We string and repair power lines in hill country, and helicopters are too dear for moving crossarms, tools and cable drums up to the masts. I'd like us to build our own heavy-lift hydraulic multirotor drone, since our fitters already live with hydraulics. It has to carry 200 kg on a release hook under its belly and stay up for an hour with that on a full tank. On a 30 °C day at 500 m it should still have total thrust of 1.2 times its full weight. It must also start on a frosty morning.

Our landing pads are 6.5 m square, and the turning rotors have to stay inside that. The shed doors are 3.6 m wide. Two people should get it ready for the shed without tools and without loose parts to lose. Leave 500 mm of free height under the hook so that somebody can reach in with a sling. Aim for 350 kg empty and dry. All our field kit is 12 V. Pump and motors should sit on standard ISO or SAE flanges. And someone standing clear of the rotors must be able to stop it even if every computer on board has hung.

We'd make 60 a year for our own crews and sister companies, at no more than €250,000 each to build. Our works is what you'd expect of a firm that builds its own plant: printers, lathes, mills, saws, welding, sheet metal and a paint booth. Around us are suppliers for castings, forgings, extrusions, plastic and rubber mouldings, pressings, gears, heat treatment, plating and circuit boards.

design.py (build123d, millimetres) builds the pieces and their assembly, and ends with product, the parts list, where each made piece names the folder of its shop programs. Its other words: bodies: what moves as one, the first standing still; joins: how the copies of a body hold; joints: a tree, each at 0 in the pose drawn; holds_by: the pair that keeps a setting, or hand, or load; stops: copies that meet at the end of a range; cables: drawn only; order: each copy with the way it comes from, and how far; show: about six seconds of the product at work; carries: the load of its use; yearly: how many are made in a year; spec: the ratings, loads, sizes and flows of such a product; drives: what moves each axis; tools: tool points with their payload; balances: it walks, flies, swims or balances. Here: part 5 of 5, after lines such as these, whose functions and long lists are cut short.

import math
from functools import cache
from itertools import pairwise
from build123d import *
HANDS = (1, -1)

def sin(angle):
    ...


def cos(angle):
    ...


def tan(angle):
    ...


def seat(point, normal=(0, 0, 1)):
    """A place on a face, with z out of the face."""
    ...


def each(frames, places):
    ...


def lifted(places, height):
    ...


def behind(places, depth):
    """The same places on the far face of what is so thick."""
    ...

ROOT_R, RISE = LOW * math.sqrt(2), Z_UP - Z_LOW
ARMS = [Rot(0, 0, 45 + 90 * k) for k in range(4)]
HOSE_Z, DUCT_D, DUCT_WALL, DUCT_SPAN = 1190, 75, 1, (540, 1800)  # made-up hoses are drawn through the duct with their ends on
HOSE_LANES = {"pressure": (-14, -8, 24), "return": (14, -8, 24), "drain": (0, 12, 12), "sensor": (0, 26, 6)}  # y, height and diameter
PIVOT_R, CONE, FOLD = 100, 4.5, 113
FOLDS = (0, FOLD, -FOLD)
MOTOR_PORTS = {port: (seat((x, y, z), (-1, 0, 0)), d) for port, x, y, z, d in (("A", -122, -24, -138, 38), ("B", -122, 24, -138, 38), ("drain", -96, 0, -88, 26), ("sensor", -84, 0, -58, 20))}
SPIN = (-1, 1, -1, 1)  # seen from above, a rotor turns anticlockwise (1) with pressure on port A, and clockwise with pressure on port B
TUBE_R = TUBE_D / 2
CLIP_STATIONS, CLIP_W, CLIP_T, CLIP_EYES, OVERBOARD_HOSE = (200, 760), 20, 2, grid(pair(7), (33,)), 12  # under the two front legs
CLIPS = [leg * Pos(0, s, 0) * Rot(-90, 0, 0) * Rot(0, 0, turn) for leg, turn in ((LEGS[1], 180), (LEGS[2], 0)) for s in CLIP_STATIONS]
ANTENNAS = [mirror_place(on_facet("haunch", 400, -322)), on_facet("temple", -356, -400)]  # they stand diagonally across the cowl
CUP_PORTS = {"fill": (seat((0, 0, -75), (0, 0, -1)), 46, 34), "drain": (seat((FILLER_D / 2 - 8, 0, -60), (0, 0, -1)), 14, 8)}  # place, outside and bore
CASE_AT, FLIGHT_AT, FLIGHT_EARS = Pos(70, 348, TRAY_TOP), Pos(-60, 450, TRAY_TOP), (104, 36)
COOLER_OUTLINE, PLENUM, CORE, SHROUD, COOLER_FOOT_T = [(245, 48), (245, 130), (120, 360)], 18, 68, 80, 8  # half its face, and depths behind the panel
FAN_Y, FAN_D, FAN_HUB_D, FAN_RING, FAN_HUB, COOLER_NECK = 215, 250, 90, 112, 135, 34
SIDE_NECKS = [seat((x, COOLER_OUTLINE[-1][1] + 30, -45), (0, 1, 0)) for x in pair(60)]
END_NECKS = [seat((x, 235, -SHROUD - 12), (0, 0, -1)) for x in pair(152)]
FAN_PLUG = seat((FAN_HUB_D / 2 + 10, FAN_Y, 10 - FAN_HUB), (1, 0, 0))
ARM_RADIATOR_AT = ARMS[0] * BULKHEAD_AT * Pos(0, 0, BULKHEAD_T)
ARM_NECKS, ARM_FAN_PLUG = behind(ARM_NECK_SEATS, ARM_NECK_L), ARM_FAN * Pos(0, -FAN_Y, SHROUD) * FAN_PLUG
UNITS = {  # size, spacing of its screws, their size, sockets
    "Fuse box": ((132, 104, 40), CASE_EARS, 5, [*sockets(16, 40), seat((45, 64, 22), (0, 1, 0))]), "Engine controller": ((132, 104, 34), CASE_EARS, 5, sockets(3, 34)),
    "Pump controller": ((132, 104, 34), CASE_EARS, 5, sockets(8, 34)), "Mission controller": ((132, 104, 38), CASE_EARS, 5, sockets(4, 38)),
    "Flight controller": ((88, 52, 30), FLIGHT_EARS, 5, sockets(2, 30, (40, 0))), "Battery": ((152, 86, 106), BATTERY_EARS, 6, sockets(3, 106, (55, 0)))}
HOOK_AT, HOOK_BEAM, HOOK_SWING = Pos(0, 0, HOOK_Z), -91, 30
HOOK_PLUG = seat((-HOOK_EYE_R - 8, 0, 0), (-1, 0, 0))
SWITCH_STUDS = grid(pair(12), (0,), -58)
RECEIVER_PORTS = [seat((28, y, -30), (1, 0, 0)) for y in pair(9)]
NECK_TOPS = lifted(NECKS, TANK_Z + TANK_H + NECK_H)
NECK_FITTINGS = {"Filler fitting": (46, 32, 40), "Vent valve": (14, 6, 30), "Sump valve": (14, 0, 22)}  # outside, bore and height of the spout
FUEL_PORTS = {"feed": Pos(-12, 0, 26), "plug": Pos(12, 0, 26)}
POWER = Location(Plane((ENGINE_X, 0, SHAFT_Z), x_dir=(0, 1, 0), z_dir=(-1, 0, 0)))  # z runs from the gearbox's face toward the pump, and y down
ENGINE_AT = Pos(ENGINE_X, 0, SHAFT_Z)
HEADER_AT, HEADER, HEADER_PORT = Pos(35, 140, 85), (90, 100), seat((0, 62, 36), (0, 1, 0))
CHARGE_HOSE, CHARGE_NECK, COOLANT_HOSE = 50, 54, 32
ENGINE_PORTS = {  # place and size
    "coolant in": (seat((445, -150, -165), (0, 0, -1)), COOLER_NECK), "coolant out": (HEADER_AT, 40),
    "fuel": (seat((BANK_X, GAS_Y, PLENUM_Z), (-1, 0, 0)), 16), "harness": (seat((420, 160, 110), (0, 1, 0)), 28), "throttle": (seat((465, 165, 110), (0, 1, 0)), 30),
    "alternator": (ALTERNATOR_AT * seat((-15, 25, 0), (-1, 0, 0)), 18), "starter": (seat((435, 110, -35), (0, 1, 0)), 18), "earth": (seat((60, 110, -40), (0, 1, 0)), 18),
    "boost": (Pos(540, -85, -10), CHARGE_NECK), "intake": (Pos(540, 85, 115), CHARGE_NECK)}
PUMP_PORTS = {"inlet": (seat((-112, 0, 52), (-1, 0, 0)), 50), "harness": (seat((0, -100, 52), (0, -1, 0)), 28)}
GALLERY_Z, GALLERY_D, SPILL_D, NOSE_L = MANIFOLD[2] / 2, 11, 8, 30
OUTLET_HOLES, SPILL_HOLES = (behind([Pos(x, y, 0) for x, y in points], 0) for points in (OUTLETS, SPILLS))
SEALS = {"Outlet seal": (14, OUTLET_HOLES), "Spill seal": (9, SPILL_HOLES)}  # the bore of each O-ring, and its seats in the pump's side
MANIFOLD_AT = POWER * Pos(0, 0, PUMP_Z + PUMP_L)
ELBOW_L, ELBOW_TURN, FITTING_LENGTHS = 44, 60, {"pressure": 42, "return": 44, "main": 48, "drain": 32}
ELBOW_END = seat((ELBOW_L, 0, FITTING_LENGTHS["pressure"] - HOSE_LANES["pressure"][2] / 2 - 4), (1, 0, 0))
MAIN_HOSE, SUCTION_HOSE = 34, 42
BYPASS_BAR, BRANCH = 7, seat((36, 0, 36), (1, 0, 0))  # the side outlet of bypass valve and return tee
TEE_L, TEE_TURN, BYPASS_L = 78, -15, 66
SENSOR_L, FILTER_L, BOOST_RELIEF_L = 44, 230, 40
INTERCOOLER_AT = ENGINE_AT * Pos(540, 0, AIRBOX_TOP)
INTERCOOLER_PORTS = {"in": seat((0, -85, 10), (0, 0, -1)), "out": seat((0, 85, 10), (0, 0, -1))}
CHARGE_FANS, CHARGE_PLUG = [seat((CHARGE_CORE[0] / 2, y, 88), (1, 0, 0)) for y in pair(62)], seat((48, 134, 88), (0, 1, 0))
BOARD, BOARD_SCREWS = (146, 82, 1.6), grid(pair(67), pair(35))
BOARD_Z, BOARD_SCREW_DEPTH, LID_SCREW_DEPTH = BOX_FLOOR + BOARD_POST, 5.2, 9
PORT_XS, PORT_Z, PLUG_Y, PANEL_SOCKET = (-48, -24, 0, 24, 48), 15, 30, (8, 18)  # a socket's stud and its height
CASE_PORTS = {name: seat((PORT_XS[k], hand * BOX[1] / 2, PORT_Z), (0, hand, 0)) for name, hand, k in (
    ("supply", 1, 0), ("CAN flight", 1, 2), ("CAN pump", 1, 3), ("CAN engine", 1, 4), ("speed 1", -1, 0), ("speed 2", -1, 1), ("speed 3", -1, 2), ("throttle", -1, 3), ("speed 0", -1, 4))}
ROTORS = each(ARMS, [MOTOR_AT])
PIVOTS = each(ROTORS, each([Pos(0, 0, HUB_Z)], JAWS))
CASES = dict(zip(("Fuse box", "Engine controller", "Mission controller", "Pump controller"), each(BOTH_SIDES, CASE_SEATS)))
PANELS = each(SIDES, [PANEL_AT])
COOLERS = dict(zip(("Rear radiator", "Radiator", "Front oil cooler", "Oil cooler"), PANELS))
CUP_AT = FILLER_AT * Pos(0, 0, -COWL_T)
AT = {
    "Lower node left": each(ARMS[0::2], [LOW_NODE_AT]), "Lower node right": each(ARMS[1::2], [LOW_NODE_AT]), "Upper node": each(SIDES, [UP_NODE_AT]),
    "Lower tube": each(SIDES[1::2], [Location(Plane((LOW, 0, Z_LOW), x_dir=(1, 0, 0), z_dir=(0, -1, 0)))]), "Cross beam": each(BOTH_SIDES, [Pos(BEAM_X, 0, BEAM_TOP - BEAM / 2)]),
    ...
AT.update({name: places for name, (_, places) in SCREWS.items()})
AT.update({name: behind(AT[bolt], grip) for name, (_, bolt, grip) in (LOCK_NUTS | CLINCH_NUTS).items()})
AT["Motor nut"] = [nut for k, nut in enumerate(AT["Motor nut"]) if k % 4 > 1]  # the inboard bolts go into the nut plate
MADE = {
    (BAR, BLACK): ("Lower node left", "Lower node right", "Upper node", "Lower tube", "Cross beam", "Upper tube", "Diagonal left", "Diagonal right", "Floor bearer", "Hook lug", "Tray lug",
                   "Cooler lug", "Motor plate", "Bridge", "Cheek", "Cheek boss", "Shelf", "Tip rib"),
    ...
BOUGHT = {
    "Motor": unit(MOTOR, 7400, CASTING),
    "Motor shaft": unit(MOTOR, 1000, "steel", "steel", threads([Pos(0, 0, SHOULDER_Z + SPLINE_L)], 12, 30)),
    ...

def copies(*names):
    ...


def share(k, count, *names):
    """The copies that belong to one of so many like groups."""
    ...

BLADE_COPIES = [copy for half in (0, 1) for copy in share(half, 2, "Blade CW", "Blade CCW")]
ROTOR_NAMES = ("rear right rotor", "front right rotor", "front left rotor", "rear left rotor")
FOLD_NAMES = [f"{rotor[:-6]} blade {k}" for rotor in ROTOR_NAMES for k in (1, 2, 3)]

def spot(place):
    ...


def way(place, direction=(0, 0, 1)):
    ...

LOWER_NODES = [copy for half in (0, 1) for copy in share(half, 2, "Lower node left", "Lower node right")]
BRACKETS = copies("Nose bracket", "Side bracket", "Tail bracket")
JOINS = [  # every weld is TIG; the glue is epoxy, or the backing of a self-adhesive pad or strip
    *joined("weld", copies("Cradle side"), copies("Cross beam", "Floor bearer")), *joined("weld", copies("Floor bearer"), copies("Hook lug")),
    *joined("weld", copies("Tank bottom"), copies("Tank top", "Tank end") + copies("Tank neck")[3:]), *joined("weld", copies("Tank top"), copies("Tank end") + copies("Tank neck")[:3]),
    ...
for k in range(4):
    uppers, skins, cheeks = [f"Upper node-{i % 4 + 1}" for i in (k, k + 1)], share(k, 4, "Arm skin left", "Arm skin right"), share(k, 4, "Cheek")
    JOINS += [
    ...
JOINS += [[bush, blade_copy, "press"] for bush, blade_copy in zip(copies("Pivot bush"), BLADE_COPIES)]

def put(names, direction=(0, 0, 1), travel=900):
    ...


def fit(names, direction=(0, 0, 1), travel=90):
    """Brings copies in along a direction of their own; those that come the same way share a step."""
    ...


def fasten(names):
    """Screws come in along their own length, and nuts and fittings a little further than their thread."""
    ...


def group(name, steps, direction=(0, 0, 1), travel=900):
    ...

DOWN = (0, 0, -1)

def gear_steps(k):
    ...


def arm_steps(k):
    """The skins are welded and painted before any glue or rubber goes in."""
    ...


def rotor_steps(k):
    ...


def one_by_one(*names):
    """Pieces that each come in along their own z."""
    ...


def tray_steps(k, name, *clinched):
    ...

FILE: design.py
def panel_steps(k):
    """The cooler is screwed to the frame, and its panel covers it."""
    panel, unit_name = copies("Rear panel", "Vent panel")[k], list(COOLERS)[k]
    return [*fit(copies(unit_name), travel=300), *fasten(share(k, 4, "Ear screw")), *fit([panel], travel=300), *fasten(share(k, 4, "Panel screw", "Cooler screw"))]


FUEL_TANK = [
    {"put": copies("Tank bottom")}, *fit(copies("Tank end"), (1, 0, 0)),
    *group("collector", [{"put": copies("Cross baffle")}, *put(copies("Collector wall"), (-1, 0, 0), 50), *fit(copies("Collector floor"), DOWN)], travel=300),
    *put(copies("Long baffle"), travel=300), *fit(copies("Collector grommet"), travel=300), *put(copies("Tank top")), *fit(copies("Tank neck")), *fasten(copies("Tank nut", "Sump valve"))]
RESERVOIR = [
    {"put": copies("Reservoir base")}, *one_by_one("Reservoir shell"),
    *group("reservoir lid", [{"put": copies("Reservoir lid")}, *fit(copies("Suction tube", "Return tube"), DOWN), *fit(copies("Reservoir baffle"), DOWN)], travel=300),
    *fasten([*copies("Air vent", "Oil sensor", "Main fitting", "Return tee", "Drain fitting"), "Boost fitting-1"])]
SCOOP = [{"put": copies("Scoop floor")}, *fit(copies("Scoop wall"), (0, 1, 0)), *fit(copies("Scoop frame"), DOWN)]
POWER_UNIT = [
    {"put": copies("Engine", "Engine shaft")}, *put(copies("Flexible disc", "Engine sleeve", "Pump sleeve"), way(POWER), 300), *fasten(copies("Disc bolt")), *one_by_one("Coupling hub"), *fasten(copies("Coupling bolt")),
    *one_by_one("Bell housing"), *fasten(copies("Bell screw")), *one_by_one("Pump bracket"), *put(copies("Pump", "Pump shaft"), way(POWER), 200),
    *fit(copies("Pump washer"), travel=300), *fit(copies("Pump screw"), travel=300), *one_by_one("Set screw"),
    *group("manifold", [{"put": copies("Manifold")}, *fasten(copies(*SEALS))], way(POWER), 300), *fasten(copies("Manifold screw", "Pressure elbow", "Pressure sensor")), *fit(copies("Relief valve"), travel=NOSE_L + 2),
    *one_by_one("Intercooler", "Header tank"), *fasten(copies("Intercooler screw", "Header screw", "Bleed coupling"))]
ORDER = [
    {"put": ["Cross beam-1"]}, *put([LOWER_NODES[0], LOWER_NODES[3]]), *put(copies("Lower tube")), *put(LOWER_NODES[1:3]), *put(["Cross beam-2"]),
    *put(copies("Cradle side")), *put(copies("Floor bearer")), *put(copies("Hook lug"), DOWN, 100),
    *fit(copies("Diagonal left", "Diagonal right"), (1, 0, 0), 400), *fit(copies("Tray lug"), (-1, 0, 0), 40), *fit(copies("Cooler lug"), travel=40),
    *put(copies("Upper node")), *put(copies("Upper tube")), *fasten(copies("Unit nut", "Tray nut", "Tie nut", "Ear nut")), *gear_steps(0), *gear_steps(1),
    *put(copies("Cargo hook"), DOWN, 200), {"put": copies("Hook pin"), "path": [(0, 130, 0), (0, 0, -100)]}, *fasten(copies("Hook nut")), *put(copies("Tank pad")),
    *group("fuel tank", FUEL_TANK), *fasten(copies("Tank bolt")),
    *group("engine deck", [{"put": copies("Firewall")}, *one_by_one("Fire boot", "Engine bearer"), *put(copies("Rubber mount", "Mount base", "Mount stud")), *fasten(copies("Mount screw"))]),
    *fasten(copies("Bearer bolt", "Bearer nut", "Filler fitting", "Vent valve")), *put(copies("Fuel pump")),
    *fit(copies(*CASES), travel=40), *(step for screw in copies("Unit screw") for step in fasten([screw])),
    *tray_steps(0, "Avionics tray", "Avionics nut", "Battery nut"), *tray_steps(1, "Oil tray", "Reservoir nut", "Block nut"),
    *group("system controller", [{"put": copies("Controller case")}, *one_by_one("Controller board"), *fasten(copies("Board screw", "Panel socket")), *one_by_one("Lid seal", "Controller lid", "Light pipe"), *fasten(copies("Lid screw"))]),
    *put(copies("Battery", "Flight controller")), *fasten(copies("Avionics screw", "Battery screw")),
    *group("reservoir", RESERVOIR), *fasten(copies("Reservoir screw")),
    *group("return block", [{"put": copies("Return block")}, *fasten(["Boost fitting-2", *copies("Return fitting", "Boost relief", "Fill coupling", "Bypass valve")])]), *fasten(copies("Block screw", "Filter", "Accumulator")),
    *group("power unit", POWER_UNIT), *fasten(copies("Mount nut")),
    *group("tailpipe", [{"put": copies("Tailpipe flange")}, *one_by_one("Tailpipe", "Lagging")], way(PANELS[0]), 300), *fasten(copies("Tailpipe screw")),
    *(step for k in range(4) for step in panel_steps(k)),
    *group("belly", [{"put": copies("Belly")}, *fit(copies("Stop button", "Belly grommet")), *fit(copies("Termination receiver", "Master switch"), DOWN),
                     *fit(copies("Stop button nut", "Receiver nut", "Switch nut"))], DOWN, 200),
    *fasten(copies("Belly screw")),
    *(step for k in range(4) for step in arm_steps(k)),
    {"put": copies("Arm radiator"), "path": [way(ARM_RADIATOR_AT, (0, 0, FAN_HUB - SHROUD + 1)), way(ARM_RADIATOR_AT, (800, 0, 0))]}, *fasten(copies("Radiator screw")),
    *(step for k, bracket in enumerate(BRACKETS) for step in group(f"cowl bracket {k + 1}", [{"put": [bracket]}, *fasten(share(k, 4, "Cowl nut"))])), *fasten(copies("Bracket screw")),
    *group("cowl", [{"put": copies("Cowl")}, *group("scoop", SCOOP, DOWN, 400), *fit(copies("Scoop seal"), DOWN, 20), *fit(copies("Filler cup"), DOWN, 20),
                    *fasten(copies("Filler screw", "Filler cap", "Antenna", "Antenna nut"))]), *fasten(copies("Cowl screw")),
    *(step for k in range(4) for step in rotor_steps(k))]

# ---------------------------------------------------------------- Hoses and cables

# Plugs, lugs, hose clips and the hose ends at motors, coolers, filter, pump and engine are drawn as bosses of these units
# Between their ends, cushioned clamps hold hoses and cables to frame and cradle; these aren't drawn
BEND_RATIO, PRESSURE_RATIO, TIGHT_RATIO = 3.5, 4.4, 3.2  # radius of a bend in diameters; in compact spiral hose, which bears 100 mm; in hose with a wire helix
BEND_STEP = 30  # degrees from point to point
HOSE, LEAD, POWER_LEAD, SILICONE = "black rubber", "dark grey plastic", "orange plastic", "blue rubber"


def line(d, finish, start, turns, end, ratio=BEND_RATIO, ends_on="airframe"):
    """Leaves each port along its axis. Turns are the straight from the first port, the corners between, and the straight into the last."""
    corners = [(start * Pos(0, 0, turns[0])).position, *map(Vector, turns[1:-1]), (end * Pos(0, 0, turns[-1])).position] if turns else []
    points = [start.position, *corners, end.position]
    through = [("airframe", start.position, Plane(start).z_dir)]
    for before, corner, after in zip(points, points[1:], points[2:]):
        come, go = (corner - before).normalized(), (after - corner).normalized()
        angle, inward = come.get_angle(go), (go - come * go.dot(come)).normalized()
        first, steps = corner - come * ratio * d * tan(angle / 2), math.ceil(angle / BEND_STEP)
        through += [("airframe", first + (come * sin(a) + inward * (1 - cos(a))) * ratio * d, come * cos(a) + inward * sin(a)) for a in (angle * k / steps for k in range(steps + 1))]
    through.append((ends_on, end.position, -Plane(end).z_dir))
    return {"d": d, "finish": finish, "through": [[body, [round(v, 2) for v in point], [round(v, 4) for v in direction]] for body, point, direction in through]}


def lane_end(k, lane, x, facing):
    y, z, _ = HOSE_LANES[lane]
    return ARMS[k] * seat((x, y * SPIN[k], HOSE_Z + z), (facing, 0, 0))


def motor_port(k, lane):
    """The clockwise rotors have pressure and return changed about."""
    mains = dict(zip(("pressure", "return"), "AB"[::SPIN[k]]))
    return ROTORS[k] * MOTOR_PORTS[mains.get(lane, lane)][0]


def arm_line(k, lane, start, turns):
    """Runs on through the bulkhead's grommet and the arm's duct to the motor."""
    d, finish, ratio = HOSE_LANES[lane][2], LEAD if lane == "sensor" else HOSE, PRESSURE_RATIO if lane == "pressure" else BEND_RATIO
    root = line(d, finish, start, turns, lane_end(k, lane, ROOT_R + TUBE_R - 6, -1), ratio)
    tip = line(d, finish, lane_end(k, lane, DUCT_SPAN[1], 1), (30, 60), motor_port(k, lane), ratio)
    return {**root, "through": root["through"] + tip["through"]}


def overboard_line(k, start, turns, leg, eye):
    """Runs on through the belly and down the underside of a front leg, and ends near its foot, 0.8 m from the nearest air inlet."""
    grommet, (upper, lower) = AT["Belly grommet"][k], (clip * CLIP_EYES[eye] for clip in CLIPS[2 * leg:2 * leg + 2])
    stretches = [(start, turns, *behind([grommet], 5)), (grommet * Pos(0, 0, 5), (50, 60), *behind([upper], 0)), (upper * Pos(0, 0, CLIP_W), (), *behind([lower], -2 * CLIP_W))]
    lines = [line(OVERBOARD_HOSE, HOSE, *stretch) for stretch in stretches]
    return {**lines[0], "through": [point for part in lines for point in part["through"]]}


def neck(name, k):
    if name == "Arm radiator":
        return ARM_RADIATOR_AT * ARM_NECKS[k]
    return COOLERS[name] * (SIDE_NECKS if name in ("Radiator", "Oil cooler") else END_NECKS)[k]


def spout(name):
    return AT[name][0] * Pos(0, 0, NECK_FITTINGS[name][2])

def case_port(name):
    return CASE_AT * CASE_PORTS[name] * Pos(0, 0, PANEL_SOCKET[1])


def socket_lead(port):
    """From the back of a panel socket to its plug on the board."""
    x, y, _ = port.position
    return line(2, LEAD, *behind([CASE_AT * port], PANEL_SOCKET[0]), (), CASE_AT * seat((x, math.copysign(PLUG_Y, y), BOARD_Z + BOARD[2] + 2.5), (0, y, 0)))


def socket(name, k):
    return AT[name][0] * UNITS[name][3][k]


def engine_port(name):
    return ENGINE_AT * ENGINE_PORTS[name][0]


def pump_port(name):
    return AT["Pump"][0] * PUMP_PORTS[name][0]


ELBOW_ENDS = each(AT["Pressure elbow"], [ELBOW_END])
RETURN_ENDS, DRAIN_ENDS, (SUCTION_END,) = (lifted(AT[f"{kind.title()} fitting"], FITTING_LENGTHS[kind]) for kind in ("return", "drain", "main"))
TEE_END, BYPASS_ENDS = AT["Return tee"][0] * Pos(0, 0, TEE_L), each(AT["Bypass valve"] + AT["Return tee"], [BRANCH])
BOOST_ENDS = lifted(AT["Boost fitting"], FITTING_LENGTHS["drain"])
SWITCH_ENDS = each(AT["Master switch"], behind(SWITCH_STUDS, 0))
SENSOR_ENDS = lifted(AT["Pressure sensor"] + AT["Oil sensor"], SENSOR_L)
CABLES = [
    # Oil: DN16 hoses for 415 bar out to the motors, DN16 back, DN8 from their cases; DN25 through filter and coolers, DN32 to the pump. All keep 15 mm from the engine
    arm_line(0, "pressure", ELBOW_ENDS[2], (129, (75, 325, 1274), 66)),
    arm_line(1, "pressure", ELBOW_ENDS[3], (102, 146)),
    arm_line(2, "pressure", ELBOW_ENDS[1], (107, 115)),
    arm_line(3, "pressure", ELBOW_ENDS[0], (109, (-1, -313, 1317), 47)),
    arm_line(0, "return", RETURN_ENDS[2], (42, (99, 67, 1118), 21)),
    arm_line(1, "return", RETURN_ENDS[1], (12, (-217, -158, 1078), (-207, 190, 1078), 35)),
    arm_line(2, "return", RETURN_ENDS[0], (60, (-399, -252, 1093), (-422, -190, 1097), (-413, -86, 1129), (-299, -141, 1265), 46)),
    arm_line(3, "return", RETURN_ENDS[3], (25, (-89, -123, 1124), (212, -251, 1159), 26)),
    arm_line(0, "drain", DRAIN_ENDS[0], (75, (149, -241, 1270), (185, -98, 1115), (230, 246, 1130), 70)),
    arm_line(1, "drain", DRAIN_ENDS[2], (57, (-247, -88, 1246), 13)),
    arm_line(2, "drain", DRAIN_ENDS[3], (41, (-199, -411, 1339), (-273, -381, 1295), 70)),
    arm_line(3, "drain", DRAIN_ENDS[1], (74, 43)),
    line(34, HOSE, AT["Filter"][0] * Pos(0, 0, FILTER_L), (176, (-313, -252, 1470), (-392, -194, 1151), (-367, -56, 1042), 158), neck("Front oil cooler", 0), TIGHT_RATIO),  # filter to front oil cooler
    line(34, HOSE, neck("Front oil cooler", 1), (70, (-362, -176, 1169), (-312, -336, 1147), 224), neck("Oil cooler", 0), TIGHT_RATIO),  # on to the port oil cooler
    line(34, HOSE, neck("Oil cooler", 1), (86, (-176, -455, 1286), (-349, -440, 1486), 145), TEE_END, TIGHT_RATIO),  # oil cooler to reservoir
    line(34, HOSE, BYPASS_ENDS[0], (109, 31), BYPASS_ENDS[1], TIGHT_RATIO),  # bypass round filter and coolers
    line(SUCTION_HOSE, HOSE, SUCTION_END, (87, (-144, -276, 1474), 107), pump_port("inlet"), TIGHT_RATIO),  # reservoir to pump
    line(12, HOSE, BOOST_ENDS[1], (53, (-16, -278, 1339), 47), BOOST_ENDS[0]),  # accumulator to reservoir
    overboard_line(2, AT["Boost relief"][0] * Pos(0, 0, BOOST_RELIEF_L), (78, 62), 1, 0),  # low-pressure relief, overboard
    # Air, coolant and fuel
    line(CHARGE_HOSE, SILICONE, engine_port("boost"), (), INTERCOOLER_AT * INTERCOOLER_PORTS["in"]),  # turbocharger to intercooler
    line(CHARGE_HOSE, SILICONE, INTERCOOLER_AT * INTERCOOLER_PORTS["out"], (), engine_port("intake")),  # intercooler to throttle
    line(COOLANT_HOSE, SILICONE, AT["Header tank"][0] * HEADER_PORT, (45, (-57, 368, 1331), 92), neck("Radiator", 1)),  # header tank to radiator
    line(COOLANT_HOSE, SILICONE, neck("Radiator", 0), (133, (222, 323, 1245), (303, 165, 1242), 77), neck("Arm radiator", 0), TIGHT_RATIO),  # on to the arm radiator
    line(COOLANT_HOSE, SILICONE, neck("Arm radiator", 1), (125, (353, 152, 1262), 59), neck("Rear radiator", 1), TIGHT_RATIO),  # on to the rear radiator
    line(COOLANT_HOSE, SILICONE, neck("Rear radiator", 0), (62, 20), engine_port("coolant in"), TIGHT_RATIO),  # back to the engine
    line(10, HOSE, NECK_TOPS[0] * FUEL_PORTS["feed"], (35, (-126, 90, 1219), (-65, 138, 1272), 27), engine_port("fuel")),  # fuel
    line(46, HOSE, CUP_AT * CUP_PORTS["fill"][0], (59, (-8, 321, 1281), 106), spout("Filler fitting"), TIGHT_RATIO),  # filler, falling all the way
    overboard_line(0, CUP_AT * CUP_PORTS["drain"][0], (17, (-262, 429, 1050), 101), 0, 1),  # spilt fuel, overboard
    overboard_line(1, spout("Vent valve"), (68, (-389, 261, 1078), (-370, 277, 926), 12), 0, 0),  # the tank's vent, overboard
    # 12 V: battery, earth, starter and alternator on cores of 35 mm2, the fans on two of 4 mm2, the other fused branches on two of 1.5 or 2.5 mm2
    line(11, "red plastic", socket("Battery", 0), (99, (-277, 383, 1194), (-226, 438, 1009), 72), SWITCH_ENDS[0]),  # battery plus to the master switch
    line(11, "red plastic", SWITCH_ENDS[1], (63, (-163, 372, 930), 35), socket("Fuse box", 0)),  # on to the fuse box
    line(11, "black plastic", socket("Battery", 1), (100, (-272, 420, 1126), 53), socket("Fuse box", 1)),  # battery minus
    line(11, "black plastic", socket("Battery", 2), (68, 11), engine_port("earth")),  # engine's earth
    line(11, "red plastic", engine_port("starter"), (24, (308, 329, 1038), 46), socket("Fuse box", 3)),  # starter
    line(11, "red plastic", engine_port("alternator"), (23, (-86, 367, 1214), (-269, 420, 1179), 38), socket("Fuse box", 4)),  # alternator
    line(7, POWER_LEAD, socket("Fuse box", 7), (30, 31), socket("Engine controller", 0)),  # supply of the engine controller
    line(7, POWER_LEAD, socket("Fuse box", 8), (20, (-318, 343, 874), (-298, -304, 873), 48), socket("Pump controller", 7)),  # supply of the pump controller
    line(6, POWER_LEAD, socket("Fuse box", 9), (92, (-203, 252, 705), (106, -263, 717), (142, -292, 794), 30), socket("Mission controller", 3)),  # supply of the mission controller, and its CAN pair
    line(6, POWER_LEAD, case_port("supply"), (62, (-176, 503, 1069), 11), socket("Fuse box", 2)),  # supply of the board, and the sense of the contactor's coil
    line(6, POWER_LEAD, socket("Fuse box", 5), (29, (-313, 323, 1065), (-200, 211, 1142), 41), NECK_TOPS[0] * FUEL_PORTS["plug"]),  # fuel pumps and level sender
    line(9, POWER_LEAD, socket("Fuse box", 11), (33, 8), COOLERS["Radiator"] * FAN_PLUG),  # fans
    line(9, POWER_LEAD, socket("Fuse box", 10), (59, (301, 251, 869), 10), COOLERS["Rear radiator"] * FAN_PLUG),
    line(9, POWER_LEAD, socket("Fuse box", 12), (21, (-289, 383, 792), (-337, 24, 904), (-311, -98, 895), 29), COOLERS["Front oil cooler"] * FAN_PLUG),
    line(9, POWER_LEAD, socket("Fuse box", 13), (56, (-301, 325, 852), (-307, -251, 852), (69, -316, 910), 82), COOLERS["Oil cooler"] * FAN_PLUG),
    line(9, POWER_LEAD, socket("Fuse box", 16), (48, (22, 291, 932), 22), ARM_RADIATOR_AT * ARM_FAN_PLUG),
    line(7, POWER_LEAD, socket("Fuse box", 15), (29, (-311, 362, 1080), (-157, 205, 1235), (67, 359, 1236), 38), INTERCOOLER_AT * CHARGE_PLUG),  # the intercooler's fans
    line(6, POWER_LEAD, socket("Fuse box", 14), (28, (-138, 277, 719), 15), HOOK_AT * HOOK_PLUG, ends_on="cargo hook"),  # hook's release
    line(6, POWER_LEAD, socket("Fuse box", 6), (23, (-226, 329, 921), (-189, 250, 804), 31), AT["Termination receiver"][0] * RECEIVER_PORTS[0]),  # supply of the receiver, and the loop of the contactor's coil
    line(6, POWER_LEAD, AT["Termination receiver"][0] * RECEIVER_PORTS[1], (30, 28), AT["Stop button"][0] * seat((0, 0, -38), DOWN)),  # the loop goes on through the stop button
    # Signals
    line(14, LEAD, socket("Engine controller", 1), (17, (217, 472, 1034), 28), engine_port("harness")),  # ignition, injectors and engine sensors
    line(12, LEAD, socket("Pump controller", 3), (72, (-312, -316, 1067), (-219, -202, 1309), 104), pump_port("harness")),  # twelve solenoids and the shaft sensor
    line(6, LEAD, case_port("throttle"), (29, (271, 276, 1195), 20), engine_port("throttle")),  # throttle servo
    line(6, LEAD, case_port("CAN flight"), (25, 44), socket("Flight controller", 1)),  # CAN to the flight controller
    line(6, LEAD, case_port("CAN engine"), (21, (202, 461, 1070), 41), socket("Engine controller", 2)),  # CAN to the engine controller
    line(6, LEAD, case_port("CAN pump"), (50, (-47, 330, 1160), (-187, -140, 1193), (-308, -385, 1091), 20), socket("Pump controller", 4)),  # CAN to the pump controller
    line(6, LEAD, socket("Mission controller", 0), (29, (325, -317, 1098), (81, 137, 1100), 29), socket("Flight controller", 0)),  # supply and commands for the flight controller
    line(5, LEAD, socket("Pump controller", 1), (26, (-327, -309, 1061), 39), SENSOR_ENDS[0]),  # pressure sensors
    line(5, LEAD, socket("Pump controller", 2), (35, (-437, -220, 1090), 37), SENSOR_ENDS[1]),
    line(5, LEAD, socket("Pump controller", 5), (21, (-312, -333, 959), (-576, -58, 1237), 25), SENSOR_ENDS[2]),
    line(5, LEAD, socket("Pump controller", 6), (28, (-348, -307, 976), 35), SENSOR_ENDS[3]),
    line(5, LEAD, socket("Pump controller", 0), (8, (-237, -436, 1071), (-47, -376, 1324), 18), SENSOR_ENDS[4]),  # oil sensor
    line(5, LEAD, socket("Mission controller", 1), (27, (310, -307, 1063), (386, -121, 1268), (428, 116, 1378), 11), ANTENNAS[0] * seat((0, 0, -12), DOWN)),  # antennas
    line(5, LEAD, socket("Mission controller", 2), (11, (150, -546, 1071), 37), ANTENNAS[1] * seat((0, 0, -12), DOWN)),
    arm_line(0, "sensor", case_port("speed 0"), (36, (275, 342, 1187), 15)),
    arm_line(1, "sensor", case_port("speed 1"), (28, 100)),
    arm_line(2, "sensor", case_port("speed 2"), (12, (-178, -121, 1203), 24)),
    arm_line(3, "sensor", case_port("speed 3"), (188, 34)),
    *map(socket_lead, CASE_PORTS.values()),
]

# ---------------------------------------------------------------- The product

MOTOR_TORQUE, MOTOR_PEAK = 253, 289  # 50 cm3 at 350 and 400 bar, 91% efficient
ROTOR_RPM = 1640  # the controller's limit, and the pump's full flow
ENGINE_TORQUE, ENGINE_PEAK, PUMP_RPM = 495, 792, 2700  # after the gearbox: 140 kW for good, which the coolers set, and 224 kW for a minute
# The engine's peak speeds all four rotors up together; steering moves flow from one rotor to another, and each can go up to its top thrust
HOOK_KG, ROTOR_THRUST = 200, 2870
WORKING_BAR, RELIEF_BAR, RETURN_BAR, BOOST_BAR = 350, 400, 10, 5


def fold_joint(j):
    first, fold = j - j % 3, FOLDS[j % 3]
    joint = {"name": FOLD_NAMES[j], "type": "hinge", "on": ROTOR_NAMES[j // 3], "moves": FOLD_NAMES[j], "at": spot(PIVOTS[j]), "axis": way(PIVOTS[j]),
             "range": [-FOLD - fold, FOLD - fold], "holds_by": [f"Disc spring-{j + 1}", f"Thrust washer-{j + 1}"]}  # about 5 N m, against 1 from the blade's weight
    return joint if fold else {**joint, "after": {FOLD_NAMES[first + i]: -FOLDS[i] for i in (1, 2)}}


def oil_way(bar, bore, inlet, outlet):
    """From just inside one mouth to just inside another."""
    return {"of": "oil", "bar": bar, "bore": bore, "in": spot(inlet * Pos(0, 0, -4)), "out": spot(outlet * Pos(0, 0, -4))}


def turns(count):
    return {"engine": 360 * count * PUMP_RPM / ROTOR_RPM, **{name: 360 * count * spin for name, spin in zip(ROTOR_NAMES, SPIN)}}


product = {
    "name": "Heavy-lift hydraulic quadrotor",
    "yearly": 60,
    "pieces": {**{name: {"folder": name.lower().replace(" ", "_"), "material": material, "finish": finish} for (material, finish), names in MADE.items() for name in names}, **BOUGHT},
    "bodies": {
        "airframe": copies("Lower tube"),
        "cargo hook": copies("Cargo hook"),
        "pump drive": copies("Engine shaft", "Flexible disc", "Engine sleeve", "Pump sleeve", "Disc bolt", "Coupling hub", "Coupling bolt", "Set screw", "Pump shaft"),
        **{name: share(k, 4, "Motor shaft", "Drive flange", "Hub", "Hub bolt", "Hub nut", "Trim washer", "Trim screw", "Shaft washer", "Lock washer", "Shaft screw",
                       "Pivot bolt", "Pivot sleeve", "Pivot washer", "Pivot nut", "Disc spring", "Stop pad", "Key pin") for k, name in enumerate(ROTOR_NAMES)},
        **{name: [BLADE_COPIES[j], *share(j, 12, "Pivot bush", "Thrust washer", "Lower thrust washer", "Balance screw")] for j, name in enumerate(FOLD_NAMES)}},
    "joins": JOINS,
    "joints": [
        {"name": "engine", "type": "hinge", "on": "airframe", "moves": "pump drive", "at": spot(POWER), "axis": way(POWER)},
        *({"name": name, "type": "hinge", "on": "airframe", "moves": name, "at": spot(rotor), "axis": way(rotor)} for name, rotor in zip(ROTOR_NAMES, ROTORS)),
        *map(fold_joint, range(len(FOLD_NAMES))),
        {"name": "hook swing", "type": "hinge", "on": "airframe", "moves": "cargo hook", "at": spot(HOOK_AT), "axis": (0, 1, 0), "range": [-HOOK_SWING, HOOK_SWING], "holds_by": "load"}],
    "stops": [{"joint": name, "at": hand * FOLD - FOLDS[j % 3], "between": [BLADE_COPIES[j], pad]} for j, name in enumerate(FOLD_NAMES) for hand, pad in zip(HANDS, share(j, 12, "Stop pad"))],
    "drives": [
        {"joint": "engine", "by": copies("Engine", "Engine shaft"), "rated": ENGINE_TORQUE, "peak": ENGINE_PEAK, "speed": 6 * PUMP_RPM},
        *({"joint": name, "by": share(k, 4, "Motor", "Motor shaft"), "rated": MOTOR_TORQUE, "peak": MOTOR_PEAK, "speed": 6 * ROTOR_RPM} for k, name in enumerate(ROTOR_NAMES))],
    "tools": [{"on": "Cargo hook-1", "at": spot(HOOK_AT * Pos(0, 0, HOOK_BEAM)), "payload_kg": HOOK_KG}],
    "balances": True,
    "carries": [{"on": ["Cargo hook-1"], "newtons": round(9.81 * HOOK_KG)}],
    # One rail: 12 V from the engine's alternator (14 V, 180 A) and the battery (12 Ah, 240 A to start), through the fuse box; all loads at once take 170 A.
    #   The master switch under the belly lies in the battery's plus lead, ahead of everything: with the engine stopped and the key turned off, nothing is live.
    #   The starter has a lead of its own from the fuse box's relay. The engine stands on rubber, so an earth lead returns to the battery.
    #   Behind the main contactor: engine controller with ignition and injectors 7 A, pump controller with its solenoids 12 A peak, fuel pumps 7 A.
    #   Ahead of it: system controller 1.5 A, mission and flight controllers 3 A, five thermostatic fans 25 A each, the intercooler's two 10 A, the hook's release 5 A for a second.
    #   The mission controller switches starter, fans and release over a CAN pair in its supply cable.
    # The contactor's coil has a fuse of its own, and is fed through the termination receiver's relay and the stop button. No processor holds it in:
    #   either contact cuts ignition, fuel and solenoids, the first by radio from outside the rotors' reach. The system controller only senses it.
    # The system controller has one converter for itself (3.3 V), another behind a fuse for the throttle servo (5 V, 2 A), and a fuse for each speed sensor.
    # Each rotor motor is driven by one outlet of the pump, whose solenoids, four pressure sensors and oil sensor hang on the pump controller; no rotor has a brake.
    #   Up to 100 rpm the pump controller holds each motor under 10 N m, so that the blades stay spread.
    # Each motor's speed sensor reaches the system controller by a cable inside its arm. The engine's sensors reach the engine controller by its harness.
    "cables": CABLES,
    "order": ORDER,
    "show": [
        {"move": {name: -FOLDS[j % 3] for j, name in enumerate(FOLD_NAMES) if j % 3}, "seconds": 2},
        {"move": turns(0.5), "seconds": 1, "steady": True},
        {"move": turns(5), "seconds": 3, "steady": True}],
    "spec": {
        "grams": 350000,
        "volts": 12,
        "loads": [{"on": "Motor-1", "newtons": ROTOR_THRUST, "way": way(ROTORS[0])}, {"in": "Manifold-1", "bar": RELIEF_BAR}, {"in": "Reservoir shell-1", "bar": BOOST_BAR}],
        "flows": [
            *(oil_way(WORKING_BAR, 10, MANIFOLD_AT * outlet, end) for outlet, end in zip(OUTLET_HOLES, ELBOW_ENDS)),
            oil_way(RETURN_BAR, 14, RETURN_ENDS[1], RETURN_ENDS[0]),
            *(oil_way(BOOST_BAR, 20, end, SUCTION_END) for end in (TEE_END, BYPASS_ENDS[1])), oil_way(BOOST_BAR, 7, BOOST_ENDS[0], SUCTION_END)]},
}
